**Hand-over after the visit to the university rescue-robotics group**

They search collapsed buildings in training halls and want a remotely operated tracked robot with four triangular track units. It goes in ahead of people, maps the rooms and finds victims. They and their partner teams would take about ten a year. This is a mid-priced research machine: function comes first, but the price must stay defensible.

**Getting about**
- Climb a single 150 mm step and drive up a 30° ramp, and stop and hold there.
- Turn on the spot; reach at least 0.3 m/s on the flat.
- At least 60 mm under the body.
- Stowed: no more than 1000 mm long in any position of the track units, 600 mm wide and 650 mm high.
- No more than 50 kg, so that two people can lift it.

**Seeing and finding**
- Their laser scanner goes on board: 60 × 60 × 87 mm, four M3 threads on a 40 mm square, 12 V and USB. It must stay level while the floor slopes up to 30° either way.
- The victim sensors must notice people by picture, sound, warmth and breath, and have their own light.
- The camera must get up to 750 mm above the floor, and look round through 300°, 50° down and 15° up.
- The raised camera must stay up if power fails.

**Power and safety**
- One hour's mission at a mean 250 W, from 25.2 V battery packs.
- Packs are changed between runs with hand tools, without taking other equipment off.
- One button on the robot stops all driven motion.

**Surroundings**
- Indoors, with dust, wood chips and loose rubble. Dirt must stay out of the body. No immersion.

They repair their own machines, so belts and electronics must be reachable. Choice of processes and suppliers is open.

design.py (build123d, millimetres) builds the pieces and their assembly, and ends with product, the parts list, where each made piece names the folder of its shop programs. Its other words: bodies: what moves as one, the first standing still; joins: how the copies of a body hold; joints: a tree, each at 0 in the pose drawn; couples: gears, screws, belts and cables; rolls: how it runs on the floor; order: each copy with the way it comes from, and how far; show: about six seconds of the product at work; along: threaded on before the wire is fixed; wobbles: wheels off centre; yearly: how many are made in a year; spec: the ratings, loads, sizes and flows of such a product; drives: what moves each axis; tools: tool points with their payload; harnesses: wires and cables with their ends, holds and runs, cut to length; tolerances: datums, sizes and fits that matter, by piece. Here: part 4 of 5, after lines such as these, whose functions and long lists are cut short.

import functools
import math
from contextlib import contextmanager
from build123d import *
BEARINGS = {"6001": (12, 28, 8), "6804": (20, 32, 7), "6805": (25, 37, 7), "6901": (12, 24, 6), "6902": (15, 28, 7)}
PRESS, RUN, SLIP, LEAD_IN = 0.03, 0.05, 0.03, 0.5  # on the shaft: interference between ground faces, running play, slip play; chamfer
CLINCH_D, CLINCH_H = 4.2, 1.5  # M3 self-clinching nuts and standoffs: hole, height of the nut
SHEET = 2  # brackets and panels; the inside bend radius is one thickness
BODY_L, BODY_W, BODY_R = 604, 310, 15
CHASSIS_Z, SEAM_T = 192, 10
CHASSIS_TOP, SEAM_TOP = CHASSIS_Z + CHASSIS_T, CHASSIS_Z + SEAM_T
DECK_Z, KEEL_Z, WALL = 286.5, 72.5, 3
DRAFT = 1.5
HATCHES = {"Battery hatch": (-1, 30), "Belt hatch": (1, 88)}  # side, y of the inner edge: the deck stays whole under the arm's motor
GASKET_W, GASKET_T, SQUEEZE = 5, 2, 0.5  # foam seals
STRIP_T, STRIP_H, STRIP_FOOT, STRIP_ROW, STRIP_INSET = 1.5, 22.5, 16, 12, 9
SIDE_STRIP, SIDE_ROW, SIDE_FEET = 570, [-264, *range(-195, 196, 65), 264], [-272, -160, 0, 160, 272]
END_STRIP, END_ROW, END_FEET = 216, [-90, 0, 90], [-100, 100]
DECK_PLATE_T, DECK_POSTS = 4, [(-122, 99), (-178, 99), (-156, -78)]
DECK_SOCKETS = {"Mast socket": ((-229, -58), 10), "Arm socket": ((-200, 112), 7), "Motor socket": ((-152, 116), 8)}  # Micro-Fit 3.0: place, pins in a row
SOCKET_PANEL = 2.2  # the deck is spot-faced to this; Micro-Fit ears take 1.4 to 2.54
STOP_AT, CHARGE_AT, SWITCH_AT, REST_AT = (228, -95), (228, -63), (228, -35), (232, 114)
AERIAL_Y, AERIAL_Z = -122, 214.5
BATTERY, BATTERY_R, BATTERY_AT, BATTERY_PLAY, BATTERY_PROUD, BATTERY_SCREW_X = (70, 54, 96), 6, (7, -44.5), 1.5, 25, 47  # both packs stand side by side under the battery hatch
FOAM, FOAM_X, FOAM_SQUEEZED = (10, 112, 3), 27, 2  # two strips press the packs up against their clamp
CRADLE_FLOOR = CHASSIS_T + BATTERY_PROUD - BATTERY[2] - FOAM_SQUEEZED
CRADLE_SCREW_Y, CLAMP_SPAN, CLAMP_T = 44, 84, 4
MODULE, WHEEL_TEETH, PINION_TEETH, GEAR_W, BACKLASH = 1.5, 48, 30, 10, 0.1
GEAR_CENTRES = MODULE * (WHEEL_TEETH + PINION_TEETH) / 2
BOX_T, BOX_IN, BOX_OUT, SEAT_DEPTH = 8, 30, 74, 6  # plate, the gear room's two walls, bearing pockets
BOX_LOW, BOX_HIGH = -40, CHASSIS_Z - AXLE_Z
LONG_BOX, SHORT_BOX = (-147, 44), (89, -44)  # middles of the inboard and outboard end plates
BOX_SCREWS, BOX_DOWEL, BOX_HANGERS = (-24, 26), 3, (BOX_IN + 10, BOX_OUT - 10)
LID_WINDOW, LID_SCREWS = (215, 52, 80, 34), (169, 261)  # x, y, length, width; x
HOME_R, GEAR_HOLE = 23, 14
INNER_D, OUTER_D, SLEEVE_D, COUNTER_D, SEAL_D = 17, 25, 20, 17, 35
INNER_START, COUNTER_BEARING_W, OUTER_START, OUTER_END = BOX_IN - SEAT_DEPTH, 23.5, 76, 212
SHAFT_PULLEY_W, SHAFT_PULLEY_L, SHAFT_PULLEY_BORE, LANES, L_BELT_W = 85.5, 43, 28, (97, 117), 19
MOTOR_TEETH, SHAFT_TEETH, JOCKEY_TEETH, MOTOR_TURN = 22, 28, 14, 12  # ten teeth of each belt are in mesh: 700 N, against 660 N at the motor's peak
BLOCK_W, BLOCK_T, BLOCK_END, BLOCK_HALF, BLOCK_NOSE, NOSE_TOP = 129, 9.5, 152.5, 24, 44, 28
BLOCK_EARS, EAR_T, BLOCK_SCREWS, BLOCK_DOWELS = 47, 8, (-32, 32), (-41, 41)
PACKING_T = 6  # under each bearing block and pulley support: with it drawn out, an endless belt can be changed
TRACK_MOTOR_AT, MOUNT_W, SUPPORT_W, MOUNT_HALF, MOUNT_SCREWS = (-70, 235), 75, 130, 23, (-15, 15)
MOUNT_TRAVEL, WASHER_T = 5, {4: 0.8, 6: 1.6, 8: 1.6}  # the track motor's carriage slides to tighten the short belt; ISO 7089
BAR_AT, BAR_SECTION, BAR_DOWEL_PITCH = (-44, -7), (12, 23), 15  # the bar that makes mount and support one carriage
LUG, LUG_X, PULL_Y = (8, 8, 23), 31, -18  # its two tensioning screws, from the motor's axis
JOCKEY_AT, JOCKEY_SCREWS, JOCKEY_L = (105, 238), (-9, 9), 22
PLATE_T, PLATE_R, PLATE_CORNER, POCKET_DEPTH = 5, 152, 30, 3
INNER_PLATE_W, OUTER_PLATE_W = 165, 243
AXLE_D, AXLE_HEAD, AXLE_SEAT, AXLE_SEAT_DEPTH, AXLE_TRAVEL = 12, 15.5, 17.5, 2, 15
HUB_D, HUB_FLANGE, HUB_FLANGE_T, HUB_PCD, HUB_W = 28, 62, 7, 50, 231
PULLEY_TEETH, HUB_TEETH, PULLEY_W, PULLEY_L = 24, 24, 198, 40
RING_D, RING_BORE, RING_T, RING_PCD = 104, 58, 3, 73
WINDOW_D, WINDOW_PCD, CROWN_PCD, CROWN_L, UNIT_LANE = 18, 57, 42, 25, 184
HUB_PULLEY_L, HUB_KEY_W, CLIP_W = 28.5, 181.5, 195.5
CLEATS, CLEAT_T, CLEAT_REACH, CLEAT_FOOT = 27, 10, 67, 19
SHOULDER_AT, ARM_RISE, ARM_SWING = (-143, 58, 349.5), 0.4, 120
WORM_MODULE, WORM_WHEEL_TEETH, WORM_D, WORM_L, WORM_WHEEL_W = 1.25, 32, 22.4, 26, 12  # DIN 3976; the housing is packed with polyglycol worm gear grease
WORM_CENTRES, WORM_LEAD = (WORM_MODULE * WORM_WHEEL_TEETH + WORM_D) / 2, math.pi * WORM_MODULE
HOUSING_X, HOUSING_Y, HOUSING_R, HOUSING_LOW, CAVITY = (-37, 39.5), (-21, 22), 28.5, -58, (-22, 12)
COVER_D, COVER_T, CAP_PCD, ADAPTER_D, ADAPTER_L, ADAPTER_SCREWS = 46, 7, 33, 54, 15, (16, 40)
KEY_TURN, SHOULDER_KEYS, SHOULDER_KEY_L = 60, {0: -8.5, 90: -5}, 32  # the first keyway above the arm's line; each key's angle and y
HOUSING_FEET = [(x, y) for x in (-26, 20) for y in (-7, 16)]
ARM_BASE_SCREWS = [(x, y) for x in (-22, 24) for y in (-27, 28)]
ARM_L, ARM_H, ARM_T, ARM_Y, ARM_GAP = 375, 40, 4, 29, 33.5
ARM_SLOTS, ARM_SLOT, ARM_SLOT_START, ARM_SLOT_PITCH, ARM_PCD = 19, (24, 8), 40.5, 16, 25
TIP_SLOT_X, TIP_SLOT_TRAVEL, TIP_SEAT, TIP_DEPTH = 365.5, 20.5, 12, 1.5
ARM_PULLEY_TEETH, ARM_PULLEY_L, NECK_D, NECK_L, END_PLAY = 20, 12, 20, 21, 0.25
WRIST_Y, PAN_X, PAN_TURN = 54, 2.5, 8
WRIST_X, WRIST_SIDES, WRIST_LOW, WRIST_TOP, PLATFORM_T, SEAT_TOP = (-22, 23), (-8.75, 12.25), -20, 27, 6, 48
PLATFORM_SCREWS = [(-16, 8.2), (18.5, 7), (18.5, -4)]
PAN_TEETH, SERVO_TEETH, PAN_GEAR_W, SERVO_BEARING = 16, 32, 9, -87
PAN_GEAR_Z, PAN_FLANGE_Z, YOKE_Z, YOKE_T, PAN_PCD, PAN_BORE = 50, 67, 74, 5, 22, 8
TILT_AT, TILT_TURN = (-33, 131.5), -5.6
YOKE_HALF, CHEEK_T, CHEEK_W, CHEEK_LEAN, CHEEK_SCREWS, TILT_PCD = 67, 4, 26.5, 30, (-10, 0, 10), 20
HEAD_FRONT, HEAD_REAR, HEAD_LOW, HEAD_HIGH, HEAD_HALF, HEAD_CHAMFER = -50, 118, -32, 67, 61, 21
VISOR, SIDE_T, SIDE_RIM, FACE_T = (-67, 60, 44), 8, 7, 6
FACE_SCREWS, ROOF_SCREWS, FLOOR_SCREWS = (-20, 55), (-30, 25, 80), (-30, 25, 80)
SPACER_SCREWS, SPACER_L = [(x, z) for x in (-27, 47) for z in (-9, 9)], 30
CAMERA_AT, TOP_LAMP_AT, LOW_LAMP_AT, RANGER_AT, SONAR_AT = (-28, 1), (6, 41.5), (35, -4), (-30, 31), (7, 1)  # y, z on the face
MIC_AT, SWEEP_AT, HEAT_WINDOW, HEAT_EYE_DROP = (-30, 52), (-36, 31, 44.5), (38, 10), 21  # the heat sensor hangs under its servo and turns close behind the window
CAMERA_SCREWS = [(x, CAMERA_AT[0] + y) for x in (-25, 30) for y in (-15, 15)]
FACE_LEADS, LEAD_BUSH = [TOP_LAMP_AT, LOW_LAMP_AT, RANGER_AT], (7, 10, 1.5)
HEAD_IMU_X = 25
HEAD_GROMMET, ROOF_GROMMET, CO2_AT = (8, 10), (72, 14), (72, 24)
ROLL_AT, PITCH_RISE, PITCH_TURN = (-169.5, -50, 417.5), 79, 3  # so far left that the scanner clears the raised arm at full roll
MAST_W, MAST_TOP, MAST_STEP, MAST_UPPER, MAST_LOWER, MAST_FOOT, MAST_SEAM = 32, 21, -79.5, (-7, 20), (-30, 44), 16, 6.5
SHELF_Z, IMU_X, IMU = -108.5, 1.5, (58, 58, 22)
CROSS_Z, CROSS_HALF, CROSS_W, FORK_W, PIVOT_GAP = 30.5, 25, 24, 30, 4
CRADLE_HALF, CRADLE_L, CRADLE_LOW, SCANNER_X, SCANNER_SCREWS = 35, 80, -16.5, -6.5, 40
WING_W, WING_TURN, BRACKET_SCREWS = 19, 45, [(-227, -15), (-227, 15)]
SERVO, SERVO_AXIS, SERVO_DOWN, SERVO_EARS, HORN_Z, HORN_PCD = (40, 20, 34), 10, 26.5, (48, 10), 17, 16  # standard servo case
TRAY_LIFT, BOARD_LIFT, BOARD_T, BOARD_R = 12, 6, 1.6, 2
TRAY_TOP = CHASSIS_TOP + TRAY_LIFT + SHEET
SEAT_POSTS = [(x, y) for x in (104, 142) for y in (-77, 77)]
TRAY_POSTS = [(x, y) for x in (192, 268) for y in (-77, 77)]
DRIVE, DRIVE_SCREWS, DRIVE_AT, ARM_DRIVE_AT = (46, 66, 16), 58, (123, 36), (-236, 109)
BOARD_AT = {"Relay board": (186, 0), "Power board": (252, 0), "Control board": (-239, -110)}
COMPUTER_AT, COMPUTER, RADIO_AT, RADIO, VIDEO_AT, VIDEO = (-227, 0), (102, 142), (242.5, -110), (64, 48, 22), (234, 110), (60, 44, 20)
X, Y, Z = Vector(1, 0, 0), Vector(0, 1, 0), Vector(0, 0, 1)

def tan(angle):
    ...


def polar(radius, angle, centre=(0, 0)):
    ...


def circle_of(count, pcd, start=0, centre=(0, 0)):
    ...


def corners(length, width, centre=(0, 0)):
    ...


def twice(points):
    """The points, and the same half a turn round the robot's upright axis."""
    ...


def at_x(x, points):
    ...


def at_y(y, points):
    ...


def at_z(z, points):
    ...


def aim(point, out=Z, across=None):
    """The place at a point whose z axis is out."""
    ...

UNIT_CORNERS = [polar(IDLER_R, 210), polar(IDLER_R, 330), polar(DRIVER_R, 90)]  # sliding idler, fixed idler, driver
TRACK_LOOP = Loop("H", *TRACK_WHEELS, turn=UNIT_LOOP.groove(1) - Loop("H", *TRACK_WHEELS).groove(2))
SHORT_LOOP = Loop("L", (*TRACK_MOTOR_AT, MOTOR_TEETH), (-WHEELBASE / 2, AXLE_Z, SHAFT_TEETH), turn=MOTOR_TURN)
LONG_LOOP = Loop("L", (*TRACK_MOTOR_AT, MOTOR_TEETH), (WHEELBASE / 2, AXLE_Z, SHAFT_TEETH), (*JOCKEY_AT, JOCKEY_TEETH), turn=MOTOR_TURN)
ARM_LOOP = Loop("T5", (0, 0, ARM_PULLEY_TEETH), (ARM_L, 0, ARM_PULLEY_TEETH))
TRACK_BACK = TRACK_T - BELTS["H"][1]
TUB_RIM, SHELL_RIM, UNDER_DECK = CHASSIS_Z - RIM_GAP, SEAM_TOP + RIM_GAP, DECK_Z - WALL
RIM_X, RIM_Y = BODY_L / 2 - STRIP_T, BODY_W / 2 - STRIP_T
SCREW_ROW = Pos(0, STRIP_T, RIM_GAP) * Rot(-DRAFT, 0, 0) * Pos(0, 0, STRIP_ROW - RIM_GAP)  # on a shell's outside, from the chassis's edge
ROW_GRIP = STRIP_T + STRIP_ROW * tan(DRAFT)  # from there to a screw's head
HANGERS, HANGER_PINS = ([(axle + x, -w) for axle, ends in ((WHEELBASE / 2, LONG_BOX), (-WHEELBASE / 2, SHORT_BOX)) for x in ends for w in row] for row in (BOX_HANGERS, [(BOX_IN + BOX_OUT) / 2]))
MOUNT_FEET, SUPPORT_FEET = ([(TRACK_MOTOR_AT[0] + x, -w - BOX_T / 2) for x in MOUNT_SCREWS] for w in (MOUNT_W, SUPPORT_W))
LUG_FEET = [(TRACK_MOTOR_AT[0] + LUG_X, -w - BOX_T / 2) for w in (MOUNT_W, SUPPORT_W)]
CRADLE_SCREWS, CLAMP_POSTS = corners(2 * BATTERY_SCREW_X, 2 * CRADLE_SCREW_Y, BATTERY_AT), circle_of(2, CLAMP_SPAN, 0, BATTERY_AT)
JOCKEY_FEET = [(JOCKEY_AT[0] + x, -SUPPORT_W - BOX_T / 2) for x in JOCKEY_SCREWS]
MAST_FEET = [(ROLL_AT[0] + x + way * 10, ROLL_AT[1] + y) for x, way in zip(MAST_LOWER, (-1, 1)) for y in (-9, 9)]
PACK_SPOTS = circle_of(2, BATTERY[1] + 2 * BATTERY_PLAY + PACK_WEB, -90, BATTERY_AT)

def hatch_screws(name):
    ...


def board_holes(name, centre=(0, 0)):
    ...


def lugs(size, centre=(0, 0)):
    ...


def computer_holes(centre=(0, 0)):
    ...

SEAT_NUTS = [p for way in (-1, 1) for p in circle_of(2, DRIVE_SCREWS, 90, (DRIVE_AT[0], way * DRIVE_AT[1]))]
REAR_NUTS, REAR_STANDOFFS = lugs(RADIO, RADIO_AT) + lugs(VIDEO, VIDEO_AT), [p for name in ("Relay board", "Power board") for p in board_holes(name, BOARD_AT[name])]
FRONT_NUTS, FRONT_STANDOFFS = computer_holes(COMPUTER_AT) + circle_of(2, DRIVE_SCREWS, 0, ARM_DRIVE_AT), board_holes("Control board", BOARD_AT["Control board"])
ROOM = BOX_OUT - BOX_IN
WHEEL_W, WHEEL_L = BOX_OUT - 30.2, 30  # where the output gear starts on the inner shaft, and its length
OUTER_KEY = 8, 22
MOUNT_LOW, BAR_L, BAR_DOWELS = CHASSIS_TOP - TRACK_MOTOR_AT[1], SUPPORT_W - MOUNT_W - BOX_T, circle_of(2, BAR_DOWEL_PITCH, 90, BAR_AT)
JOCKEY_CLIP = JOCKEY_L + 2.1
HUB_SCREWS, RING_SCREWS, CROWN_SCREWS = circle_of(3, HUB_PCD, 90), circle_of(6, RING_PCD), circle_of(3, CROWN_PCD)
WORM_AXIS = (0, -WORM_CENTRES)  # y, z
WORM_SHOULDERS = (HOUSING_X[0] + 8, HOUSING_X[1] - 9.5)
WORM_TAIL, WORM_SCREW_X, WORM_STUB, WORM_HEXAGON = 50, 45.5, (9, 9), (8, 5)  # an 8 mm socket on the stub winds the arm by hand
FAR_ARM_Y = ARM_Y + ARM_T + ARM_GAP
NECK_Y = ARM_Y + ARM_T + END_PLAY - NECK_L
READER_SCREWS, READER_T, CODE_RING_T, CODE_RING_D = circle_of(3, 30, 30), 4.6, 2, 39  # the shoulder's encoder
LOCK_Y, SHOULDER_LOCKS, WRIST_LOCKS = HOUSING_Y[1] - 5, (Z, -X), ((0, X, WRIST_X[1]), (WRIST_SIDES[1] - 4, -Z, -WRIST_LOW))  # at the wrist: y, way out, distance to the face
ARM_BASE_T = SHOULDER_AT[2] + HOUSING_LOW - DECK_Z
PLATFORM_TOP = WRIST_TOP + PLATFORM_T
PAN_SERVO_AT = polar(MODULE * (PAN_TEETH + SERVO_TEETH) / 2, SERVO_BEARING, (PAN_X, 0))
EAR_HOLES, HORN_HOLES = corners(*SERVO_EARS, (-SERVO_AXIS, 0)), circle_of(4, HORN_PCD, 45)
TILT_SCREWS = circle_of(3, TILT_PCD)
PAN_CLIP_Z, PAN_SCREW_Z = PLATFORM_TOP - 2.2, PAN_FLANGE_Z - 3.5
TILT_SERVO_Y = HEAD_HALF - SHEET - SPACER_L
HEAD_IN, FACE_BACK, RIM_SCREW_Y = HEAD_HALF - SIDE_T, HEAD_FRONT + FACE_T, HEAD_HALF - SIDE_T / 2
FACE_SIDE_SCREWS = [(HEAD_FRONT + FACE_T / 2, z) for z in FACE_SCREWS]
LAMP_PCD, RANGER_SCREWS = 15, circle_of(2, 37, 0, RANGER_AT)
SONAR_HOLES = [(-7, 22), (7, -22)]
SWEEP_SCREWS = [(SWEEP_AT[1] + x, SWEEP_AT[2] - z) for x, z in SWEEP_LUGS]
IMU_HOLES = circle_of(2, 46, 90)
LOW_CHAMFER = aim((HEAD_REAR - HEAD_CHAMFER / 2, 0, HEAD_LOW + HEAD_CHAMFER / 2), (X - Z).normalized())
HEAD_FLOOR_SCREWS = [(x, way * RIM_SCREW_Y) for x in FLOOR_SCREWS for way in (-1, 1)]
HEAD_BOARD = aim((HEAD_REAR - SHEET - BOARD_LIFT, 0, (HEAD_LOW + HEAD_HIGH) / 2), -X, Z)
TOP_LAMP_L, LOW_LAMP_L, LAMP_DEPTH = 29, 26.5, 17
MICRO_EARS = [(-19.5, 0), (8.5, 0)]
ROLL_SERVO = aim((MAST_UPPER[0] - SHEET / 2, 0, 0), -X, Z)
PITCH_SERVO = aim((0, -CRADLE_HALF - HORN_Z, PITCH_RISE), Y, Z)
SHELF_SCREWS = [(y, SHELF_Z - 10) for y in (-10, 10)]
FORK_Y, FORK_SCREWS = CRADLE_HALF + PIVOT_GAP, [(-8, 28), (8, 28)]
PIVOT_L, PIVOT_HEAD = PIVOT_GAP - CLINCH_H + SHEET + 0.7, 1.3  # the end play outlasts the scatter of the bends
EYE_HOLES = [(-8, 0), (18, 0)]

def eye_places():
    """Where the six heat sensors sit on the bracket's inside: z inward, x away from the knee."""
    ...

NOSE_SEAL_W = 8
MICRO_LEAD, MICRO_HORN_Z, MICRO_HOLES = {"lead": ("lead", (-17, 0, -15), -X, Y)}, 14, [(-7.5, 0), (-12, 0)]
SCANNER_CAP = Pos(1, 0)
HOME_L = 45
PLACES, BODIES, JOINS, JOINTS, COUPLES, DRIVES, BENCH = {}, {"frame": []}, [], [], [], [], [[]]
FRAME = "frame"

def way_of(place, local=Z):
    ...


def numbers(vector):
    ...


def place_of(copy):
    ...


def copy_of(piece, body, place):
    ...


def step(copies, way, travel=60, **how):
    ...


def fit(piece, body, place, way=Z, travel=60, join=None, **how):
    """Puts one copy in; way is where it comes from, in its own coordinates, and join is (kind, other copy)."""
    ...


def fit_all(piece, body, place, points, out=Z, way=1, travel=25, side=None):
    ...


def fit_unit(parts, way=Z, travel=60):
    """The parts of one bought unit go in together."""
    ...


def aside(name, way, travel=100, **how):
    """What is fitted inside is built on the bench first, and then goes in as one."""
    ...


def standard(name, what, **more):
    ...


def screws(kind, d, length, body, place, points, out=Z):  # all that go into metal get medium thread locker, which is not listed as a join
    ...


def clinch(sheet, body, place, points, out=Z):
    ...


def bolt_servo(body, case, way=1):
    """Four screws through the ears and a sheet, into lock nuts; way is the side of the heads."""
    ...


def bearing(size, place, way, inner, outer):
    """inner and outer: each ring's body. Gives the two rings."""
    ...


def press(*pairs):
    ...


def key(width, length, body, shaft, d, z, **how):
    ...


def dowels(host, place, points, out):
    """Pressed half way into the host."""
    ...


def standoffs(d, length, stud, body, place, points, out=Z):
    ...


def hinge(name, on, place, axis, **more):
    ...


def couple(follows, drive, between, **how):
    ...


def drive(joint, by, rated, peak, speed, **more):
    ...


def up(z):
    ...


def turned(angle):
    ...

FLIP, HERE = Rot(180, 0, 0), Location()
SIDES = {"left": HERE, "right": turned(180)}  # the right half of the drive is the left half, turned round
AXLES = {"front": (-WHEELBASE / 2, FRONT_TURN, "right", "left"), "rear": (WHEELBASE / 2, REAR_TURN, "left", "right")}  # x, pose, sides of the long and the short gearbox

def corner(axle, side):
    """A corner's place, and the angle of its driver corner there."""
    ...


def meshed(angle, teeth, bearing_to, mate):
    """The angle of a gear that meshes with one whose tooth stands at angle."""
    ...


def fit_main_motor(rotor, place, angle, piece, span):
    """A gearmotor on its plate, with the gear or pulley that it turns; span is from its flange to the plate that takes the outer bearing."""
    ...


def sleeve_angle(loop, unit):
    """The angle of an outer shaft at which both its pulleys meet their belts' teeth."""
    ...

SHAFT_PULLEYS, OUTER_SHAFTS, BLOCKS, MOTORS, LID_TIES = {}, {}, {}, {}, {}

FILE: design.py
def fit_gearbox(axle, side, long):
    place, angle = corner(axle, side)
    unit, sleeve, counter, rotor = f"{axle} {side} triangle", f"{axle} {side} outer shaft", f"{axle} countershaft", f"{axle} triangle motor"
    ends, size, toward = (LONG_BOX, "Long", 180) if long else (SHORT_BOX, "Short", 0)
    counter_angle = meshed(angle, WHEEL_TEETH, 180, PINION_TEETH) if long else 180 - meshed(180 - angle, WHEEL_TEETH, 180, PINION_TEETH)
    lay, inner, out = place * Pos(*polar(GEAR_CENTRES, toward)) * turned(counter_angle), place * turned(angle), way_of(place)
    wall = fit(f"{size} inner wall", FRAME, place * up(BOX_IN - BOX_T))
    foot = bearing("6902", place * up(INNER_START), Z, unit, FRAME)
    first = bearing("6902", lay * up(COUNTER_BEARING_W), Z, counter, FRAME)
    if long:
        MOTORS[axle], motor_gear = fit_main_motor(rotor, place * Pos(-2 * GEAR_CENTRES, 0, BOX_IN - BOX_T), meshed(counter_angle, WHEEL_TEETH, 180, PINION_TEETH), "Motor pinion", BOX_T + ROOM)
    with aside(f"{axle} {side} countershaft", out):
        shaft = fit("Countershaft", counter, lay)
        key(5, 20, counter, lay, COUNTER_D, BOX_OUT - 13)
        gear = fit("Compound gear", counter, lay * up(BOX_IN + 1), join=("press", shaft)) if long else fit("Counter pinion", counter, lay * up(BOX_OUT - 1) * FLIP, -Z, join=("press", shaft))
    with aside(f"{axle} {side} inner shaft", out):
        spindle = fit("Inner shaft", unit, inner * up(INNER_START))
        key(6, 28, unit, inner, INNER_D, WHEEL_W + WHEEL_L / 2)
        wheel = fit("Output gear", unit, inner * up(WHEEL_W), -Z, join=("press", spindle))
    rows, tube = [(x, y) for x in ends for y in BOX_SCREWS], place * turned(sleeve_angle(LONG_LOOP if long else SHORT_LOOP, angle))
    with aside(f"{axle} {side} outer half", out, 230):  # pressed together while the gear room is open: a tube 30 across backs the first bearing's inner ring through the wall
        lid = fit(f"{size} outer wall", FRAME, place * up(BOX_OUT))
        second = bearing("6901", lay * up(BOX_OUT), -Z, counter, FRAME)
        near = bearing("6805", place * up(OUTER_START), Z, sleeve, FRAME)
        for x in ends:
            with aside(f"{axle} {side} gearbox end {ends.index(x) + 1}", -out):
                end = fit("Gearbox end", FRAME, place * Pos(x, 0, BOX_IN))
                for y, w, way in ((BOX_DOWEL, BOX_IN, -Z), (BOX_DOWEL, BOX_OUT, Z), (BOX_HIGH, (BOX_IN + BOX_OUT) / 2, Y)):
                    dowels(end, place, [(x, y, w)], way)
        screws("Countersunk", 4, 16, FRAME, place, at_z(BOX_OUT + BOX_T, rows))
        with aside(sleeve, out):
            hollow = OUTER_SHAFTS[axle, side] = fit("Outer shaft", sleeve, tube * up(OUTER_START))
            for end in (up(OUTER_START - 2), up(OUTER_END + 2) * FLIP):
                fit("Shaft bush", sleeve, tube * end, -Z, 20, ("glue", hollow))
            key(*OUTER_KEY, sleeve, tube, SHAFT_PULLEY_BORE, SHAFT_PULLEY_W + SHAFT_PULLEY_L / 2)
            SHAFT_PULLEYS[side, long] = sleeve, fit("Shaft pulley", sleeve, tube * (up(SHAFT_PULLEY_W) if long else up(SHAFT_PULLEY_W + SHAFT_PULLEY_L) * FLIP), Z if long else -Z, 200, ("press", hollow))
        with aside(f"{axle} {side} bearing block", out, 150):  # a tube reaches the inner ring through the empty seal seat
            housing = BLOCKS[axle, side] = fit("Bearing block", FRAME, place * up(BLOCK_W))
            far = bearing("6805", place * up(BLOCK_W), -Z, sleeve, FRAME)
        fit("Shaft seal", FRAME, place * up(BLOCK_END - 0.5) * FLIP, -Z, 120, ("press", housing))  # over a sleeve that covers groove and keyway
        fit("Nose seal", FRAME, place * up(RIM_Y + SQUEEZE - NOSE_SEAL_W), travel=120, join=("glue", housing))
    screws("Countersunk", 4, 16, FRAME, place, at_z(BOX_IN - BOX_T, rows), -Z)
    floor = place * aim((sum(ends) / 2, BOX_LOW, (BOX_IN + BOX_OUT) / 2), -Y, X)
    fit(f"{size} gearbox floor", FRAME, floor)
    screws("Button", 3, 8, FRAME, floor, at_z(SHEET, corners(abs(ends[1] - ends[0]), BOX_HANGERS[1] - BOX_HANGERS[0])))
    press((foot[0], spindle), (foot[1], wall), (first[0], shaft), (first[1], wall), (second[0], shaft), (second[1], lid), (near[0], hollow), (near[1], lid), (far[0], hollow), (far[1], housing))
    hinge(unit, FRAME, place * up(OUTER_START), Y)
    hinge(sleeve, FRAME, place * up(BLOCK_W), Y)
    ratio = -WHEEL_TEETH / PINION_TEETH
    if long:
        fit("Home sensor", FRAME, place * Pos(0, HOME_R, WHEEL_W + WHEEL_L - GEAR_W - 2.3 - HOME_L), -Z, 40)
        fit_all(standard("Thin nut M8x1", "ISO4035 M8x1"), FRAME, place, [(0, HOME_R, BOX_IN - BOX_T)], -Z)
        fit("Coupling", counter, lay, -Z)
        hinge(counter, FRAME, lay, Y)
        couple(counter, unit, [gear, wheel], ratio=ratio)
        couple(rotor, counter, [motor_gear, gear], ratio=ratio)
        drive(unit, MOTORS[axle], 27, 55, 240, brake=True)
    else:
        couple(unit, counter, [wheel, gear], ratio=1 / ratio)


def fit_axles():
    fit("Chassis", FRAME, up(CHASSIS_Z))
    fit_all("Deck post", FRAME, HERE, at_z(CHASSIS_TOP, DECK_POSTS))
    fit_all("Tension lug", FRAME, HERE, at_z(CHASSIS_TOP, twice(LUG_FEET)))
    screws("Countersunk", 4, 16, FRAME, HERE, at_z(CHASSIS_Z, DECK_POSTS + twice(LUG_FEET)), -Z)
    for axle, (_, _, long_side, short_side) in AXLES.items():
        with aside(f"{axle} axle", -Z):
            fit_gearbox(axle, long_side, True)
            with aside(f"{axle} short gearbox", way_of(corner(axle, short_side)[0]), 40):
                fit_gearbox(axle, short_side, False)
        screws("Cap", 4, 20, FRAME, HERE, at_z(CHASSIS_TOP, [p for p in twice(HANGERS) if p[0] * AXLES[axle][0] > 0]))
    fit_all("Gearbox cover", FRAME, HERE, at_z(CHASSIS_TOP, corners(2 * LID_WINDOW[0], 2 * LID_WINDOW[1])))
    screws("Button", 3, 8, FRAME, HERE, at_z(CHASSIS_TOP + SHEET, [p for x in LID_SCREWS for p in corners(2 * x, 2 * LID_WINDOW[1])]))


def clamp_carriage(half, feet, length):
    fit_all(standard("Washer M4", "ISO7089 M4"), FRAME, half, at_z(CHASSIS_Z, feet), -Z)
    screws("Cap", 4, length, FRAME, half, at_z(CHASSIS_Z - WASHER_T[4], feet), -Z)


def fit_track_drive(side):
    half, tracks, jockey = SIDES[side], f"{side} tracks", f"{side} jockey"
    plane = half * aim((0, 0, 0), -Y)
    axis, post = plane * Pos(*TRACK_MOTOR_AT), plane * Pos(*JOCKEY_AT, SUPPORT_W)
    with aside(f"{side} track motor", Z):
        fit("Motor mount", FRAME, axis * up(MOUNT_W))
        MOTORS[side], pulley = fit_main_motor(tracks, axis * up(MOUNT_W) * turned(-90), 90 + MOTOR_TURN, "Motor pulley", SUPPORT_W - MOUNT_W)
        with aside(f"{side} carriage bar", way_of(axis), 20):
            bar = fit("Carriage bar", FRAME, axis * Pos(*BAR_AT, MOUNT_W + BOX_T))
            for w, out in ((MOUNT_W + BOX_T, -Z), (SUPPORT_W, Z)):
                dowels(bar, axis, at_z(w, BAR_DOWELS), out)
        screws("Countersunk", 4, 16, FRAME, axis, [(*BAR_AT, MOUNT_W)], -Z)
    clamp_carriage(half, MOUNT_FEET, 16)
    with aside(jockey, Z):
        fit("Jockey post", FRAME, post)
        pin, hub = fit("Jockey pin", FRAME, post * FLIP, travel=30), post * up(-JOCKEY_L - 2) * turned(LONG_LOOP.groove(2))
        fit_all(standard("Washer M6", "ISO7089 M6"), FRAME, post, [(0, 0, BOX_T)])
        screws("Hexagon", 6, 20, FRAME, post, [(0, 0, BOX_T + WASHER_T[6])])  # a spanner reaches it through a hatch
        with aside(f"{side} jockey pulley", -way_of(post), 30):
            idler = fit("Jockey pulley", jockey, hub)
            for end in (hub, hub * up(JOCKEY_L) * FLIP):
                press((bearing("6901", end, -Z, FRAME, jockey)[1], idler))
        fit("Small circlip", FRAME, post * FLIP * up(JOCKEY_CLIP + 0.05), travel=20, join=("snap", pin))
    screws("Countersunk", 4, 16, FRAME, half, at_z(CHASSIS_Z, JOCKEY_FEET), -Z)
    for long, piece in enumerate(("Short belt", "Long belt")):  # over the shaft's end, through the gap above its bearing block, up through the chassis and over the motor pulley's free end
        band = fit(piece, FRAME, plane * up(LANES[long]), in_place="threaded")
        sleeve, wheel = SHAFT_PULLEYS[side, bool(long)]
        couple(sleeve, tracks, [wheel, pulley], belt=band)
    couple(jockey, tracks, [idler, pulley], belt=band)
    fit("Pulley support", FRAME, axis * up(SUPPORT_W), path=[numbers(way_of(axis) * 10), [0, 0, 80]])
    screws("Countersunk", 4, 16, FRAME, axis, [(*BAR_AT, SUPPORT_W + BOX_T)])
    fit("Support packing", FRAME, axis * aim((0, MOUNT_LOW, SUPPORT_W + BOX_T / 2), Y), path=[numbers(way_of(axis, -X) * 80), [0, 0, 80]])
    clamp_carriage(half, SUPPORT_FEET, 20)
    screws("Cap", 3, 20, FRAME, axis, [(LUG_X + LUG[0] / 2, PULL_Y, w + BOX_T / 2) for w in (MOUNT_W, SUPPORT_W)], X)
    for axle in AXLES:
        ears = corner(axle, side)[0] * aim((0, BOX_HIGH - PACKING_T - EAR_T, BLOCK_W + BLOCK_T / 2), Y)
        fit("Block packing", FRAME, ears * up(EAR_T), -Y, 40)
        press(*((name, BLOCKS[axle, side]) for name in fit_all("Pull dowel", FRAME, ears, [(x, 0, 0) for x in BLOCK_DOWELS], way=-1)))
        screws("Cap", 5, 20, FRAME, ears, [(x, 0, 0) for x in BLOCK_SCREWS], -Z)
    hinge(jockey, FRAME, post * up(-JOCKEY_L / 2), Y)
    drive(tracks, MOTORS[side], 11, 22, 615, brake=True)


def fit_electronics():
    with aside("battery cradle", -Z):
        cradle = fit("Battery cradle", FRAME, Pos(*BATTERY_AT, CHASSIS_Z))
        JOINS.extend([tape, cradle, "glue"] for tape in fit_all("Foam strip", FRAME, place_of(cradle), at_z(CRADLE_FLOOR, circle_of(2, 2 * FOAM_X))))
    screws("Button", 4, 8, FRAME, HERE, at_z(CHASSIS_Z - SHEET, CRADLE_SCREWS), -Z)
    posts = twice(SEAT_POSTS + TRAY_POSTS)
    standoffs(3, TRAY_LIFT, 6, FRAME, HERE, at_z(CHASSIS_TOP, posts))
    trays = [("Drive seat", half, SEAT_NUTS, []) for half in SIDES.values()] + [("Rear tray", HERE, REAR_NUTS, REAR_STANDOFFS), ("Front tray", HERE, FRONT_NUTS, FRONT_STANDOFFS)]
    for k, (piece, half, nuts, studs) in enumerate(trays, 1):
        with aside(f"tray {k}", Z, 90):
            place = half * up(TRAY_TOP - SHEET)
            sheet = fit(piece, FRAME, place)
            clinch(sheet, FRAME, place, at_z(0, nuts), -Z)
            if studs:
                press(*((name, sheet) for name in fit_all(standard("Clinch standoff", f"STANDOFF M3x{SHEET + BOARD_LIFT}"), FRAME, place, at_z(0, studs), way=-1)))
    screws("Button", 3, 6, FRAME, HERE, at_z(TRAY_TOP, posts))
    for place in [half * Pos(DRIVE_AT[0], way * DRIVE_AT[1], TRAY_TOP) for half in SIDES.values() for way in (-1, 1)] + [Pos(*ARM_DRIVE_AT, TRAY_TOP) * turned(-90)]:
        fit("Servo drive", FRAME, place)
        screws("Button", 3, 8, FRAME, place, at_z(3, circle_of(2, DRIVE_SCREWS, 90)))
    for name, centre in BOARD_AT.items():
        fit(name, FRAME, Pos(*centre, TRAY_TOP + BOARD_LIFT))
        screws("Button", 3, 6, FRAME, HERE, at_z(TRAY_TOP + BOARD_LIFT + BOARD_T, board_holes(name, centre)))
    fit("Computer", FRAME, Pos(*COMPUTER_AT, TRAY_TOP))
    screws("Button", 3, 12, FRAME, HERE, at_z(TRAY_TOP + BOARD_LIFT + BOARD_T, computer_holes(COMPUTER_AT)))
    for piece, size, centre in (("Access point", RADIO, RADIO_AT), ("Video encoder", VIDEO, VIDEO_AT)):
        fit(piece, FRAME, Pos(*centre, TRAY_TOP))
        screws("Button", 3, 8, FRAME, HERE, at_z(TRAY_TOP + 3, lugs(size, centre)))


AERIAL, AERIAL_GRIP = aim((RIM_X - WALL - (AERIAL_Z + 4 - SHELL_RIM) * tan(DRAFT), AERIAL_Y, AERIAL_Z), X), WALL + 8 * tan(DRAFT)


def fit_deck_parts(shell):
    for name in HATCHES:
        with aside(f"{name.lower()} frame", -Z, path=[[0, -10 * HATCHES[name][0], -10], [0, 0, -100]]):
            frame = fit(f"{name} frame", FRAME, HERE, join=("glue", shell))
            press(*((insert, frame) for insert in fit_all(standard("Threaded insert", "INSERT M3x4"), FRAME, HERE, at_z(UNDER_DECK, hatch_screws(name)), travel=10)))
            fit(f"{name} gasket", FRAME, HERE, (Z + Y * HATCHES[name][0]).normalized(), 20, ("glue", frame))
    for name, (spot, _) in DECK_SOCKETS.items():
        fit(name, FRAME, Pos(*spot, UNDER_DECK + SOCKET_PANEL), join=("snap", shell))
    for name, spot in (("Stop button", STOP_AT), ("Main switch", SWITCH_AT), ("Arm rest", REST_AT), (standard("Charge socket", "JACK 5.5x2.1"), CHARGE_AT)):
        fit(name, FRAME, Pos(*spot, DECK_Z))
    fit_all("Panel nut", FRAME, HERE, at_z(UNDER_DECK, [STOP_AT, SWITCH_AT]), -Z)
    fit_all(standard("Nut M6", "ISO4032 M6"), FRAME, HERE, [(*REST_AT, UNDER_DECK)], -Z)
    fit_all("Thin nut M8x1", FRAME, HERE, [(*CHARGE_AT, UNDER_DECK)], -Z)
    fit("Antenna jack", FRAME, AERIAL, -Z)
    fit("Antenna nut", FRAME, AERIAL * up(AERIAL_GRIP))
    for name, spot in (("switch", (248, 2)), ("stop", (198, -82))):  # they take the pull off the solder tags
        LID_TIES[name] = tie(shell, HERE, (*spot, UNDER_DECK), -Z, Y, 2.6)


def fit_shell(piece, seam):
    sides = [seam * turned(a) * Pos(0, -BODY_W / 2) for a in (0, 180)]
    ends = [seam * turned(a) * Pos(0, -BODY_L / 2) for a in (90, 270)]
    for name, places, feet in (("Side strip", sides, SIDE_FEET), ("End strip", ends, END_FEET)):
        for place in places:
            fit(name, FRAME, place, -Y, 20)
            screws("Button", 4, 6, FRAME, place, [(x, STRIP_INSET, STRIP_T) for x in feet])
    fit("Rim seal", FRAME, seam, in_place="wound", join=("glue", "Chassis-1"))
    with aside(piece.lower(), way_of(seam), 130):
        shell = fit(piece, FRAME, HERE)
        for name, places, spots in (("Side nut bar", sides, [0]), ("Nut plate", sides, [SIDE_ROW[0], SIDE_ROW[-1]]), ("End nut bar", ends, [0])):
            for place in places:
                JOINS.extend([bar, shell, "glue"] for bar in fit_all(name, FRAME, place * SCREW_ROW, [(x, WALL, 0) for x in spots], Y))
        if piece == "Upper shell":
            fit_deck_parts(shell)
    for places, row in ((sides, SIDE_ROW), (ends, END_ROW)):
        for place in places:
            screws("Button", 4, 10, FRAME, place * SCREW_ROW, [(x, -ROW_GRIP, 0) for x in row], -Y)


def fit_tub():
    fit_shell("Tub", up(CHASSIS_Z) * FLIP)
    fit("Deck plate", FRAME, up(UNDER_DECK - DECK_PLATE_T))
    screws("Countersunk", 4, 12, FRAME, HERE, at_z(UNDER_DECK, DECK_POSTS))


def fit_hatch(name):
    fit(name, FRAME, HERE, travel=55)
    screws("Countersunk", 3, 8, FRAME, HERE, at_z(DECK_Z, hatch_screws(name)))


def fit_upper_shell():
    fit_shell("Upper shell", up(SEAM_TOP))
    press(*((name, "Upper shell-1") for name in fit_all("Blanking plug", FRAME, HERE, at_z(UNDER_DECK, DECK_POSTS))))
    fit_hatch("Belt hatch")  # in service the arm is raised for it, by its motor or by hand
    fit("Antenna", FRAME, AERIAL * up(AERIAL_GRIP + 2) * turned(90))


def fit_axle_screws(unit, place, w, out):
    spots = at_z(w, UNIT_CORNERS)
    fit_all(standard("Washer M8", "ISO7089 M8"), unit, place, spots, out)
    screws("Button", 8, 16, unit, place * Pos(out * WASHER_T[8]), spots, out)


def fit_flange_ring(body, place):
    fit("Flange ring", body, place)
    screws("Countersunk", 4, 12, body, place, at_z(RING_T, RING_SCREWS))


def fit_track_unit(axle, side):
    base, angle = corner(axle, side)
    place, out, name = base * turned(angle - 90), way_of(base), f"{axle} {side}"
    unit, sleeve, driver = f"{name} triangle", f"{name} outer shaft", f"{name} driver"
    with aside(f"{name} inner frame", out, 120):
        plate = fit("Inner plate", unit, place * up(INNER_PLATE_W))
        with aside(f"{name} bearing seat", -out, 20):
            cup = fit("Bearing seat", unit, place * up(INNER_PLATE_W - 7))
            rings = bearing("6805", place * up(INNER_PLATE_W - 5), Z, sleeve, unit)
        screws("Countersunk", 4, 12, unit, place, at_z(INNER_PLATE_W - 7, HUB_SCREWS), -Z)
        fit_all("Corner axle", unit, place, at_z(INNER_PLATE_W + PLATE_T, UNIT_CORNERS))
        fit_axle_screws(unit, place, INNER_PLATE_W + AXLE_SEAT_DEPTH, -Z)
    hollow = OUTER_SHAFTS[axle, side]
    press((rings[1], cup))
    JOINS.append([rings[0], hollow, "glue"])  # a slip fit, with medium-strength retaining compound
    tube = place_of(hollow) * up(-OUTER_START)
    key(*OUTER_KEY, sleeve, tube, OUTER_D, HUB_KEY_W)
    hub_pulley = fit("Hub pulley", sleeve, tube * up(CLIP_W - HUB_PULLEY_L), travel=110)
    fit("Large circlip", sleeve, tube * up(CLIP_W), travel=80, join=("snap", hollow))
    wheels, bodies = [], (f"{name} sliding idler", f"{name} fixed idler", driver)
    for k, (spot, body) in enumerate(zip(UNIT_CORNERS, bodies)):
        hub = place * Pos(*spot, PULLEY_W) * turned(math.remainder(TRACK_LOOP.groove(k), 360 / PULLEY_TEETH))
        with aside(body, out):
            wheels.append(fit("Driver pulley" if body == driver else "Idler pulley", body, hub))
            near = bearing("6901", hub, -Z, unit, body)
            fit("Distance tube", unit, hub * up(BEARINGS["6901"][2]))
            far = bearing("6901", hub * up(PULLEY_L) * FLIP, -Z, unit, body)
            press((near[1], wheels[-1]), (far[1], wheels[-1]))
            fit_flange_ring(body, hub * FLIP)
            if body == driver:
                crown = fit("Corner pulley", body, hub * up(-CROWN_L), -Z)
                screws("Cap", 5, 20, body, hub, at_z(-6, CROWN_SCREWS), -Z)
        hinge(body, unit, hub * up(PULLEY_L / 2), Y)
    fit_all("Axle spacer", unit, place, at_z(PULLEY_W + PULLEY_L, UNIT_CORNERS))
    band = fit("Triangle belt", unit, place * up(UNIT_LANE), in_place="threaded")  # flexed over the pulleys, with the driver slid in
    couple(driver, sleeve, [crown, hub_pulley], belt=band)
    lane = place * up(PULLEY_W + PULLEY_L / 2)
    with aside(f"{name} track", out):
        track = fit("Track belt", unit, lane)
        spots = [TRACK_LOOP.at(TRACK_LOOP.legs[0][5] / 2 + k * TRACK_LOOP.length / CLEATS, TRACK_BACK) for k in range(CLEATS)]
        cleats = [copy_of("Cleat", unit, lane * Pos(*point) * turned(normal - 90)) for point, normal in spots]
        step(cleats, out)
        JOINS.extend([cleat, track, "weld"] for cleat in cleats)
    for wheel, body in zip(wheels, bodies):
        fit_flange_ring(body, place_of(wheel) * up(PULLEY_L))
        if body != driver:
            couple(body, driver, [wheel, wheels[2]], belt=track)
    with aside(f"{name} outer frame", out, 40):
        fit("Outer plate", unit, place * up(OUTER_PLATE_W))
        fit("Hub", unit, place * up(HUB_W), -Z)
        screws("Button", 6, 10, unit, place, at_z(OUTER_PLATE_W + PLATE_T - AXLE_SEAT_DEPTH, HUB_SCREWS))
    fit_axle_screws(unit, place, OUTER_PLATE_W + PLATE_T - AXLE_SEAT_DEPTH, Z)


SHOULDER = Pos(*SHOULDER_AT)
ARM = SHOULDER * Rot(0, -ARM_RISE, 0)
WRIST = Pos((ARM * Pos(ARM_L, WRIST_Y, 0)).position)
YOKE = WRIST * Pos(PAN_X, 0, 0) * turned(PAN_TURN)
TRUNNION = YOKE * Pos(TILT_AT[0], 0, TILT_AT[1])
HEAD = TRUNNION * Rot(0, TILT_TURN, 0)
GIMBAL = Pos(*ROLL_AT)
CRADLE = GIMBAL * up(PITCH_RISE) * Rot(0, PITCH_TURN, 0)
ROLL_PIVOT, PITCH_PIVOT = GIMBAL * aim((MAST_UPPER[1] + SHEET / 2, 0, 0), X), CRADLE * aim((0, CRADLE_HALF, 0), Y, Z)
SERVO_RATING = 1.0, 2.9, 380  # N m steady and stalled, degrees a second


def fit_arm_pulley(body, place):
    with aside(f"{body} arm pulley", way_of(place), 40):
        pulley = fit("Arm pulley", body, place)
        for end in (place, place * up(NECK_L + ARM_PULLEY_L) * FLIP):
            fit("Pulley bush", body, end, -Z, 15, ("press", pulley))
    return pulley


def fit_wrist():
    fit("Wrist block", "wrist", WRIST)
    pulley = fit_arm_pulley("wrist", WRIST * aim((0, WRIST_SIDES[1], 0), -Y) * turned(ARM_RISE + ARM_LOOP.groove(1)))
    for y, out, _ in WRIST_LOCKS:
        screws("Set", 4, 8, "wrist", WRIST, [Y * y + out * ((NECK_D - RUN) / 2 + 8)], out)
    with aside("pan drive", Z):
        plate = fit("Wrist plate", "wrist", WRIST)
        fit("Pan bush", "wrist", WRIST * Pos(PAN_X, 0, PLATFORM_TOP - 1), join=("press", plate))
        case = WRIST * Pos(*PAN_SERVO_AT, PLATFORM_TOP)
        horn = case * turned(meshed(PAN_TURN + 45, PAN_TEETH, SERVO_BEARING, SERVO_TEETH))
        servo = fit_unit([("Servo", "wrist", case), ("Servo horn", "pan servo", horn)])
        screws("Button", 3, 8, "wrist", case, at_z(2.5, EAR_HOLES))
        gear = fit("Pan gear", "pan servo", horn * up(HORN_Z))
        screws("Countersunk", 2.5, 6, "pan servo", horn, at_z(HORN_Z + 3, HORN_HOLES))
        neck = YOKE * turned(45)
        with aside("pan shaft", Z):
            shaft = fit("Pan shaft", "pan", neck)
            small = fit("Pan pinion", "pan", neck * up(PAN_GEAR_Z), -Z)
            screws("Set", 3, 3, "pan", neck, [(8.5, 0, PAN_SCREW_Z)], X)
        fit("Small circlip", "pan", neck * up(PAN_CLIP_Z + 0.05), -Z, 20, ("snap", shaft))
    screws("Countersunk", 3, 12, "wrist", WRIST, at_z(PLATFORM_TOP, PLATFORM_SCREWS))
    fit("Wire bush", "pan", YOKE * up(YOKE_Z))
    fit("Yoke floor", "pan", YOKE * up(YOKE_Z))
    screws("Countersunk", 3, 12, "pan", YOKE, at_z(YOKE_Z + YOKE_T, circle_of(4, PAN_PCD, 45)))
    hinge("pan", "wrist", YOKE * up(SEAT_TOP - 8), Z, range=[-170 - PAN_TURN, 170 - PAN_TURN])
    hinge("pan servo", "wrist", case * up(8), Z)
    ratio = PAN_TEETH / SERVO_TEETH
    couple("pan servo", "pan", [gear, small], ratio=-ratio)
    drive("pan", servo, SERVO_RATING[0] * ratio * 0.95, SERVO_RATING[1] * ratio * 0.95, SERVO_RATING[2] / ratio)
    return pulley


def fit_arm():
    axis = lambda y, out=Y: ARM * aim((0, y, 0), out, X.rotate(Axis.Y, -KEY_TURN))
    worm_at = lambda x, across=Z: SHOULDER * aim((x, *WORM_AXIS), X, across)
    hinge("shoulder", FRAME, axis(NECK_Y), -Y, range=[0, ARM_SWING])
    hinge("worm", FRAME, worm_at(0), X)
    hinge("wrist", "shoulder", WRIST, -Y, range=[-ARM_SWING, 0])
    with aside("worm drive", Z):
        housing = fit("Worm housing", FRAME, SHOULDER)
        reader = SHOULDER * aim((0, HOUSING_Y[1], 0), -Y)
        fit("Encoder readhead", FRAME, reader, -Z)
        screws("Countersunk", 2.5, 10, FRAME, reader, at_z(-READER_T, READER_SCREWS), -Z)
        with aside("inner arm", Y):
            plate = fit("Inner arm plate", "shoulder", ARM * aim((0, ARM_Y + ARM_T, 0), -Y))
            bush = fit("Arm bush", "shoulder", axis(ARM_Y), -Z, join=("press", plate))
            fit("Code ring", "shoulder", axis(ARM_Y - CODE_RING_T), -Z, join=("glue", bush))
            fixed = fit_arm_pulley(FRAME, ARM * aim((0, NECK_Y, 0), Y))
        for out in SHOULDER_LOCKS:
            screws("Set", 4, 8, FRAME, SHOULDER, [Y * LOCK_Y + out * ((NECK_D - RUN) / 2 + 8)], out)
        fit("Shoulder shaft", "shoulder", axis(0), travel=80)
        for angle, y in SHOULDER_KEYS.items():
            key(4, SHOULDER_KEY_L, "shoulder", axis(0) * turned(angle), 12, y, path=[numbers(way_of(axis(0) * turned(angle), X) * 4), [0, -50, 0]])
        wheel = fit("Worm wheel", "shoulder", axis(0), -Z)
        with aside("worm cover", -Y, 30):
            cover = fit("Worm cover", FRAME, axis(CAVITY[0], -Y), join=("press", housing))
            fit("Cover bush", FRAME, axis(CAVITY[0], -Y), join=("press", cover))
        fit("Shoulder collar", "shoulder", axis(0), -Z)
        screws("Countersunk", 4, 10, "shoulder", axis(CAVITY[0] - COVER_T, -Y), [(0, 0, 0)])
        worm = fit("Worm", "worm", worm_at(0), travel=80, lead=WORM_LEAD, at=numbers(worm_at(0).position))
        for x, way in ((HOUSING_X[0], -Z), (WORM_SHOULDERS[1], Z)):
            press(*zip(bearing("6001", worm_at(x), way, "worm", FRAME), (worm, housing)))
        cap, adapter, motor_face = worm_at(HOUSING_X[0]) * FLIP, worm_at(HOUSING_X[1], Y), SHOULDER * aim((HOUSING_X[1] + ADAPTER_L, *WORM_AXIS), -X, -Y)
        fit("Worm cap", FRAME, cap)
        screws("Button", 2.5, 8, FRAME, cap, at_z(3, circle_of(4, CAP_PCD, 45)))
        with aside("arm motor", X, 40):
            fit("Motor adapter", FRAME, adapter)
            MOTORS["arm"] = fit_unit([("Arm motor", FRAME, motor_face), ("Arm motor shaft", "worm", motor_face * turned(90))], -Z)
            screws("Cap", 3, 10, FRAME, adapter, at_z(9, circle_of(4, 26, 45)), -Z)
        screws("Cap", 4, 16, FRAME, adapter, at_z(ADAPTER_L - 7, corners(*ADAPTER_SCREWS)))
        screws("Set", 3, 4, "worm", worm_at(WORM_SCREW_X), [(6.5, 0, 0)], X)
        base = SHOULDER * up(HOUSING_LOW - ARM_BASE_T)
        fit("Arm base", FRAME, base, -Z)
        screws("Countersunk", 4, 12, FRAME, base, at_z(0, HOUSING_FEET), -Z)
    screws("Countersunk", 4, 12, FRAME, base, at_z(ARM_BASE_T, ARM_BASE_SCREWS))
    with aside("wrist", Z):
        level = fit_wrist()
        fit("Wrist shaft", "shoulder", ARM * aim((ARM_L, ARM_Y + ARM_T, 0), Y))
    screws("Button", 4, 10, "shoulder", ARM, [(ARM_L, ARM_Y + TIP_DEPTH, 0)], -Y)
    band = fit("Arm belt", "shoulder", ARM * aim((0, NECK_Y + NECK_L + ARM_PULLEY_L / 2, 0), -Y), in_place="wound")
    outer = ARM * aim((0, FAR_ARM_Y + ARM_T, 0), -Y)
    fit("Outer arm plate", "shoulder", outer, -Z)
    screws("Countersunk", 4, 10, "shoulder", outer, at_z(0, circle_of(4, ARM_PCD)), -Z)
    screws("Button", 4, 10, "shoulder", outer, [(ARM_L, 0, TIP_DEPTH)], -Z)
    couple("worm", "shoulder", [worm, wheel], ratio=-WORM_WHEEL_TEETH)
    couple("wrist", "shoulder", [level, fixed], belt=band, ratio=-1, planet=True)
    drive("shoulder", MOTORS["arm"], 11, 25, 24)  # 1.7 N m x 32 gives 13 N m even at a worm efficiency of 0.24

def fit_face():
    back, front = HEAD * aim((FACE_BACK, 0, 0), X), HEAD * aim((HEAD_FRONT, 0, 0), X)
    face = fit("Head face", "tilt", front)
    fit("Camera window", "tilt", back * Pos(*CAMERA_AT, -SHEET), join=("glue", face))
    fit("Microphone", "tilt", back * Pos(*MIC_AT, -4.5), join=("glue", face))
    fit_all("Lead bush", "tilt", front, at_z(0, FACE_LEADS), way=-1)
    for piece, spot, length in (("Upper lamp seat", TOP_LAMP_AT, TOP_LAMP_L), ("Lower lamp seat", LOW_LAMP_AT, LOW_LAMP_L)):
        place = front * Pos(*spot) * FLIP
        cup = fit(piece, "tilt", place)
        screws("Button", 2.5, 10, "tilt", back, at_z(0, circle_of(2, LAMP_PCD, 0, spot)))
        fit("Lamp", "tilt", place * up(length - LAMP_DEPTH), join=("glue", cup))
        fit("Lamp cover", "tilt", place * up(length - SHEET), join=("glue", cup))
    fit("Infrared ranger", "tilt", front * Pos(*RANGER_AT) * FLIP)
    screws("Button", 2.5, 6, "tilt", front, at_z(-1.5, RANGER_SCREWS), -Z)
    fit("Sonar", "tilt", back * Pos(*SONAR_AT))
    screws("Button", 2.5, 6, "tilt", back * Pos(*SONAR_AT), at_z(BOARD_T, SONAR_HOLES))
    case, sweep = (HEAD * aim(SWEEP_AT, -Z, across) for across in (Y, -X))
    with aside("heat sensor", way_of(back), 40):
        fit("Sweep seat", "tilt", case)
        servo = fit_unit([("Sweep servo", "tilt", case), ("Sweep horn", "heat sweep", sweep)])
        fit_all(standard("Tapping screw", "TAPPING 2.2x6.5"), "tilt", case, at_z(2, MICRO_EARS), travel=9)
        fit("Heat sensor", "heat sweep", sweep * up(MICRO_HORN_Z))
        screws("Pan", 2, 4, "heat sweep", sweep, at_z(MICRO_HORN_Z + 1.5, MICRO_HOLES))
    screws("Button", 2.5, 8, "tilt", back, at_z(3, SWEEP_SCREWS))
    hinge("heat sweep", "tilt", sweep * up(7), way_of(sweep), range=[-45, 45])
    drive("heat sweep", servo, 0.06, 0.18, 500)


def fit_head():
    hinge("tilt", "pan", TRUNNION, way_of(TRUNNION, Y), range=[-60 - TILT_TURN, 19 - TILT_TURN])  # further down, the lower lamp would meet the pan gear; further up, the head's floor the yoke
    right, left = (HEAD * aim((0, y, 0), -Y) for y in (HEAD_HALF, -HEAD_IN))
    with aside("head", Z):
        panel = fit("Right head panel", "tilt", right)
        fit("Tilt bush", "tilt", right, -Z, join=("press", panel))
        case, horn = (frame * aim((0, TILT_SERVO_Y, 0), Y, -X) for frame in (HEAD, TRUNNION))
        with aside("tilt servo", way_of(right)):
            fit("Tilt plate", "tilt", case)
            servo = fit_unit([("Servo", "tilt", case), ("Servo horn", "pan", horn)])
            bolt_servo("tilt", case)
            fit("Tilt coupler", "pan", horn * up(HORN_Z))
            screws("Countersunk", 2.5, 10, "pan", horn, at_z(HORN_Z + 6.5, HORN_HOLES))
            standoffs(3, SPACER_L, 0, "tilt", HEAD, at_y(TILT_SERVO_Y, SPACER_SCREWS), Y)
            screws("Button", 3, 8, "tilt", HEAD, at_y(TILT_SERVO_Y - SHEET, SPACER_SCREWS), -Y)
        screws("Button", 3, 8, "tilt", HEAD, at_y(HEAD_HALF, SPACER_SCREWS), Y)
        fit("Tilt shaft", "pan", TRUNNION * aim((0, 0, 0), Y))
        with aside("head face", way_of(HEAD, -X)):
            fit_face()
        screws("Button", 2.5, 12, "tilt", right, at_z(0, FACE_SIDE_SCREWS), -Z)
        with aside("left head panel", way_of(left)):
            panel = fit("Left head panel", "tilt", left)
            fit("Tilt pin", "tilt", left, join=("press", panel))
        screws("Button", 2.5, 12, "tilt", left, at_z(SIDE_T, FACE_SIDE_SCREWS))
        with aside("head floor", Z, path=[numbers(way_of(HEAD, X) * 30), numbers(way_of(HEAD, -Z) * 120)]):
            floor = fit("Head floor", "tilt", HEAD)
            fit("Head grommet", "tilt", HEAD * Pos(*HEAD_GROMMET, HEAD_LOW + SHEET), join=("snap", floor))
            fit("Vent grommet", "tilt", HEAD * LOW_CHAMFER, join=("snap", floor))
            holes, wall = board_holes("Head board"), HEAD * HEAD_BOARD
            standoffs(2.5, BOARD_LIFT, 0, "tilt", wall, at_z(-BOARD_LIFT, holes))
            screws("Countersunk", 2.5, 5, "tilt", wall, at_z(-BOARD_LIFT - SHEET, holes), -Z)
            fit("Head board", "tilt", wall)
            screws("Button", 2.5, 4, "tilt", wall, at_z(BOARD_T, holes))
            fit("Gas sensor", "tilt", HEAD * Pos(*CO2_AT, HEAD_LOW + SHEET))
            screws("Countersunk", 2.5, 6, "tilt", HEAD, at_z(HEAD_LOW, circle_of(2, 40, 90, CO2_AT)), -Z)
        screws("Countersunk", 2.5, 8, "tilt", HEAD, at_z(HEAD_LOW, HEAD_FLOOR_SCREWS), -Z)
        fit("Camera seat", "tilt", HEAD * up(HEAD_LOW + SHEET), travel=110)
        fit("Zoom camera", "tilt", HEAD, travel=110)
        screws("Countersunk", 2.5, 12, "tilt", HEAD, at_z(HEAD_LOW, CAMERA_SCREWS), -Z)
        cheek = TRUNNION * aim((0, YOKE_HALF + CHEEK_T, 0), -Y)
        fit("Drive cheek", "pan", cheek, -Z)
        screws("Button", 2.5, 8, "pan", cheek, at_z(0, TILT_SCREWS), -Z)
        cheek = TRUNNION * aim((0, -YOKE_HALF, 0), -Y)
        with aside("bush cheek", way_of(cheek), 20):
            fit("Tilt bush", "pan", cheek, -Z, join=("press", fit("Bush cheek", "pan", cheek)))
    for way in (-1, 1):
        screws("Button", 2.5, 10, "pan", YOKE, [(x, way * (YOKE_HALF + CHEEK_T), YOKE_Z + YOKE_T / 2) for x in CHEEK_SCREWS], Y * way)
    drive("tilt", servo[::-1], *SERVO_RATING)  # the horn stands with the yoke, and the case turns with the head


def fit_pivot(body, place):
    """A plain pivot on the inner bracket's clinch nut; the outer bracket turns on it."""
    fit(standard("Pivot washer", "NYLON M6", finish="black plastic"), body, place * up(CLINCH_H), X, 30)
    fit("Pivot bush", body, place * up(CLINCH_H))
    screws("Button", 3, 10, body, place, [(0, 0, CLINCH_H + PIVOT_L + PIVOT_HEAD)])


def fit_scanner():
    with aside("mast", Z):
        rear = fit("Mast rear", FRAME, GIMBAL, X, join=("weld", fit("Mast front", FRAME, GIMBAL)))
        clinch(rear, FRAME, ROLL_PIVOT, [(0, 0, 0)])
        with aside("mast shelf", -Y):
            shelf = fit("Mast shelf", FRAME, GIMBAL)
            for x, way in zip(MAST_LOWER, (1, -1)):
                clinch(shelf, FRAME, GIMBAL, at_x(x + way * 1.5 * SHEET, SHELF_SCREWS), X * way)
            fit("Body inertial unit", FRAME, GIMBAL * Pos(IMU_X, 0, SHELF_Z) * turned(-90))
            screws("Button", 3, 6, FRAME, GIMBAL * Pos(IMU_X, 0, SHELF_Z) * turned(-90), at_z(-SHEET, IMU_HOLES), -Z)
        for x, way in zip(MAST_LOWER, (-1, 1)):
            screws("Button", 3, 6, FRAME, GIMBAL, at_x(x + way * SHEET / 2, SHELF_SCREWS), X * way)
    screws("Button", 4, 10, FRAME, HERE, at_z(DECK_Z + SHEET, MAST_FEET))
    roll = fit_unit([("Servo", FRAME, GIMBAL * ROLL_SERVO), ("Servo horn", "scanner roll", GIMBAL * ROLL_SERVO)])
    fit_all("Servo nut bar", FRAME, GIMBAL * ROLL_SERVO, at_z(-SHEET, circle_of(2, SERVO_EARS[0], 0, (-SERVO_AXIS, 0))), -Z, travel=27, side=-Y)
    screws("Button", 3, 8, FRAME, GIMBAL * ROLL_SERVO, at_z(2.5, EAR_HOLES))
    with aside("gimbal", Z):
        fit("Gimbal cross", "scanner roll", GIMBAL)
        case, eye = GIMBAL * PITCH_SERVO, CRADLE * Pos(SCANNER_X, 0, CRADLE_LOW + SHEET)
        with aside("scanner cradle", Y, 40):
            clinch(fit("Scanner cradle", "scanner pitch", CRADLE), "scanner pitch", PITCH_PIVOT, [(0, 0, 0)])
            pitch = fit_unit([("Servo", "scanner roll", case), ("Servo horn", "scanner pitch", case * turned(PITCH_TURN))], -Z)
            screws("Countersunk", 2.5, 5, "scanner pitch", CRADLE, at_y(SHEET - CRADLE_HALF, HORN_HOLES), Y)
            fit_unit([(piece, "scanner pitch", eye * place) for piece, place in (("Scanner body", HERE), ("Scanner window", HERE), *(("Scanner light", SCANNER_CAP * turned(angle)) for angle in range(0, 360, 90)))])
            screws("Button", 3, 6, "scanner pitch", eye, at_z(-SHEET, corners(SCANNER_SCREWS, SCANNER_SCREWS)), -Z)
        bolt_servo("scanner roll", case, -1)
        with aside("gimbal cheek", Y, 60):
            clinch(fit("Gimbal cheek", "scanner roll", GIMBAL), "scanner roll", GIMBAL, at_z(CROSS_Z + 2 * SHEET, FORK_SCREWS))
        screws("Button", 3, 6, "scanner roll", GIMBAL, at_z(CROSS_Z, FORK_SCREWS), -Z)
        fit_pivot("scanner pitch", PITCH_PIVOT)
    screws("Countersunk", 2.5, 5, "scanner roll", GIMBAL, at_x(-CROSS_HALF - SHEET, HORN_HOLES), -X)
    fit_pivot(FRAME, ROLL_PIVOT)
    hinge("scanner roll", FRAME, GIMBAL, X, range=[-45, 45])
    hinge("scanner pitch", "scanner roll", CRADLE, Y, range=[-50 - PITCH_TURN, 50 - PITCH_TURN])
    drive("scanner roll", roll, *SERVO_RATING)
    drive("scanner pitch", pitch, *SERVO_RATING)
    with aside("front sensors", Z):
        fit("Sensor bracket", FRAME, HERE)
        for place in eye_places():
            fit_unit([(piece, FRAME, place) for piece in ("Thermopile", "Thermopile parts", "Thermopile eye")], travel=3)
            screws("Pan", 2, 6, FRAME, place, at_z(-SHEET, EYE_HOLES), -Z)
    screws("Button", 4, 10, FRAME, HERE, at_z(DECK_Z + SHEET, BRACKET_SCREWS))


def fit_head_roof():
    roof = HEAD * up(HEAD_HIGH)
    with aside("head roof", way_of(HEAD), 40):
        lid = fit("Head roof", "tilt", roof * up(-SHEET))
        fit("Head grommet", "tilt", roof * Pos(*ROOF_GROMMET), join=("snap", lid))
        fit("Head inertial unit", "tilt", roof * Pos(HEAD_IMU_X, 0))
        screws("Button", 3, 6, "tilt", roof * Pos(HEAD_IMU_X, 0), at_z(-SHEET, IMU_HOLES), -Z)
    screws("Countersunk", 2.5, 8, "tilt", roof, [(x, way * RIM_SCREW_Y, 0) for x in ROOF_SCREWS for way in (-1, 1)])


def fit_batteries():
    """Last of all, as in service: hatch, clamp and packs lift straight out beside the stowed arm."""
    top = CHASSIS_TOP + BATTERY_PROUD
    standoffs(4, BATTERY_PROUD, 6, FRAME, HERE, at_z(CHASSIS_TOP, CLAMP_POSTS))
    for k, spot in enumerate(PACK_SPOTS, 1):
        with aside(f"pack {k}", Z, 180):
            pack = fit("Battery", FRAME, Pos(*spot, top - BATTERY[2]))
            fit("Pack buffer", FRAME, Pos(*spot, CHASSIS_Z), join=("glue", pack))
    fit("Battery clamp", FRAME, Pos(*BATTERY_AT, top), travel=100)
    screws("Button", 4, 8, FRAME, HERE, at_z(top + CLAMP_T, CLAMP_POSTS))
    fit_hatch("Battery hatch")


# ================================================================ Wiring

# Rails:
#   PACK1, PACK2  two 25.2 V 7 Ah packs, each through a 30 A fuse to a bus of its own, so that neither can charge the other (pack leads)
#   CHARGE        29.4 V 2 A from the deck socket, through a 3 A fuse and a diode to each pack (charge lead)
#   BUS1, BUS2    25.2 V, 18 A steady and 40 A peak each, behind two 70 A DC relays in series; ENABLE closes the first, which precharges the bus, and RUN the second
#   DRIVE1 to 5   15 A fuses (5 A for the arm): drives 1, 4 and 5 on bus 1, drives 2 and 3 on bus 2 (drive feeds, body loom)
#   SERVOS        bus 2 through a 7.5 A fuse to a 20 A converter (servo feed); its +7V4 through a 15 A fuse to the control board (body loom)
#   ROLL_7V4, PITCH_7V4, PAN_7V4, HEAD_7V4  1.3 A steady and 4 A stalled each, behind a resettable fuse of its own that holds 2 A and trips at 3.5 A
#   +24V          either pack through a diode, a 3 A fuse and the main switch, to the power board and the relays' coils (switch lead, logic feed)
#   MAIN12 5 A    power board to computer, access point and video encoder
#   +12V 1.5 A    scanner, camera and lamps;  +5V 0.75 A: both CAN nodes and the small sensors; each behind a resettable fuse
# Loads:
#   track and triangle motors, with Hall sensors, encoders and spring brakes: a servo drive each (phase and feedback leads); home sensors: the same drives
#   arm motor, its encoder and the shoulder's absolute encoder: servo drive 5 (motor tail, arm motor cable); the worm holds the arm, so it has no brake
#   roll, pitch and pan servos, body inertial unit, thermopiles: control board; scanner: the computer's USB (mast and arm tails and looms)
#   tilt and sweep servos, camera, lamps, microphone, ranger, sonar, heat, gas and attitude sensors: head board (a lead each)
#   stop button: in series with all four coils, so it cuts the five drives and the five servos, and the brakes fall in (stop lead)
#   at each start the control board closes RUN alone, then ENABLE alone: a bus that comes up at once shows a welded contact
#   CAN: head board, control board and computer in one line; from the card's second port, drives 4, 3, 5, 2, 1. The head board has its 120 ohms; those of the card and of drive 1 are switched in

# What each kind of plug carries, from pin 1 on.
PACK_FEEDS, DRIVE_FEEDS = [("GND", f"PACK{k}") for k in (1, 2)], [("GND", f"DRIVE{k}") for k in range(1, 6)]
SWITCH_LOOP, STOP_LOOP, LOGIC_FEED, TWELVE_VOLTS = ("+24V", "FUSED"), ("+24V", "COIL"), ("+24V", "GND", "ENABLE", "RUN"), ("+12V", "GND")
CHARGE_FEED, MAIN_TWELVE, SERVO_FEED, SERVO_RAIL = ("CHARGE", "GND"), ("MAIN12", "GND"), ("GND", "SERVOS"), ("GND", "+7V4")
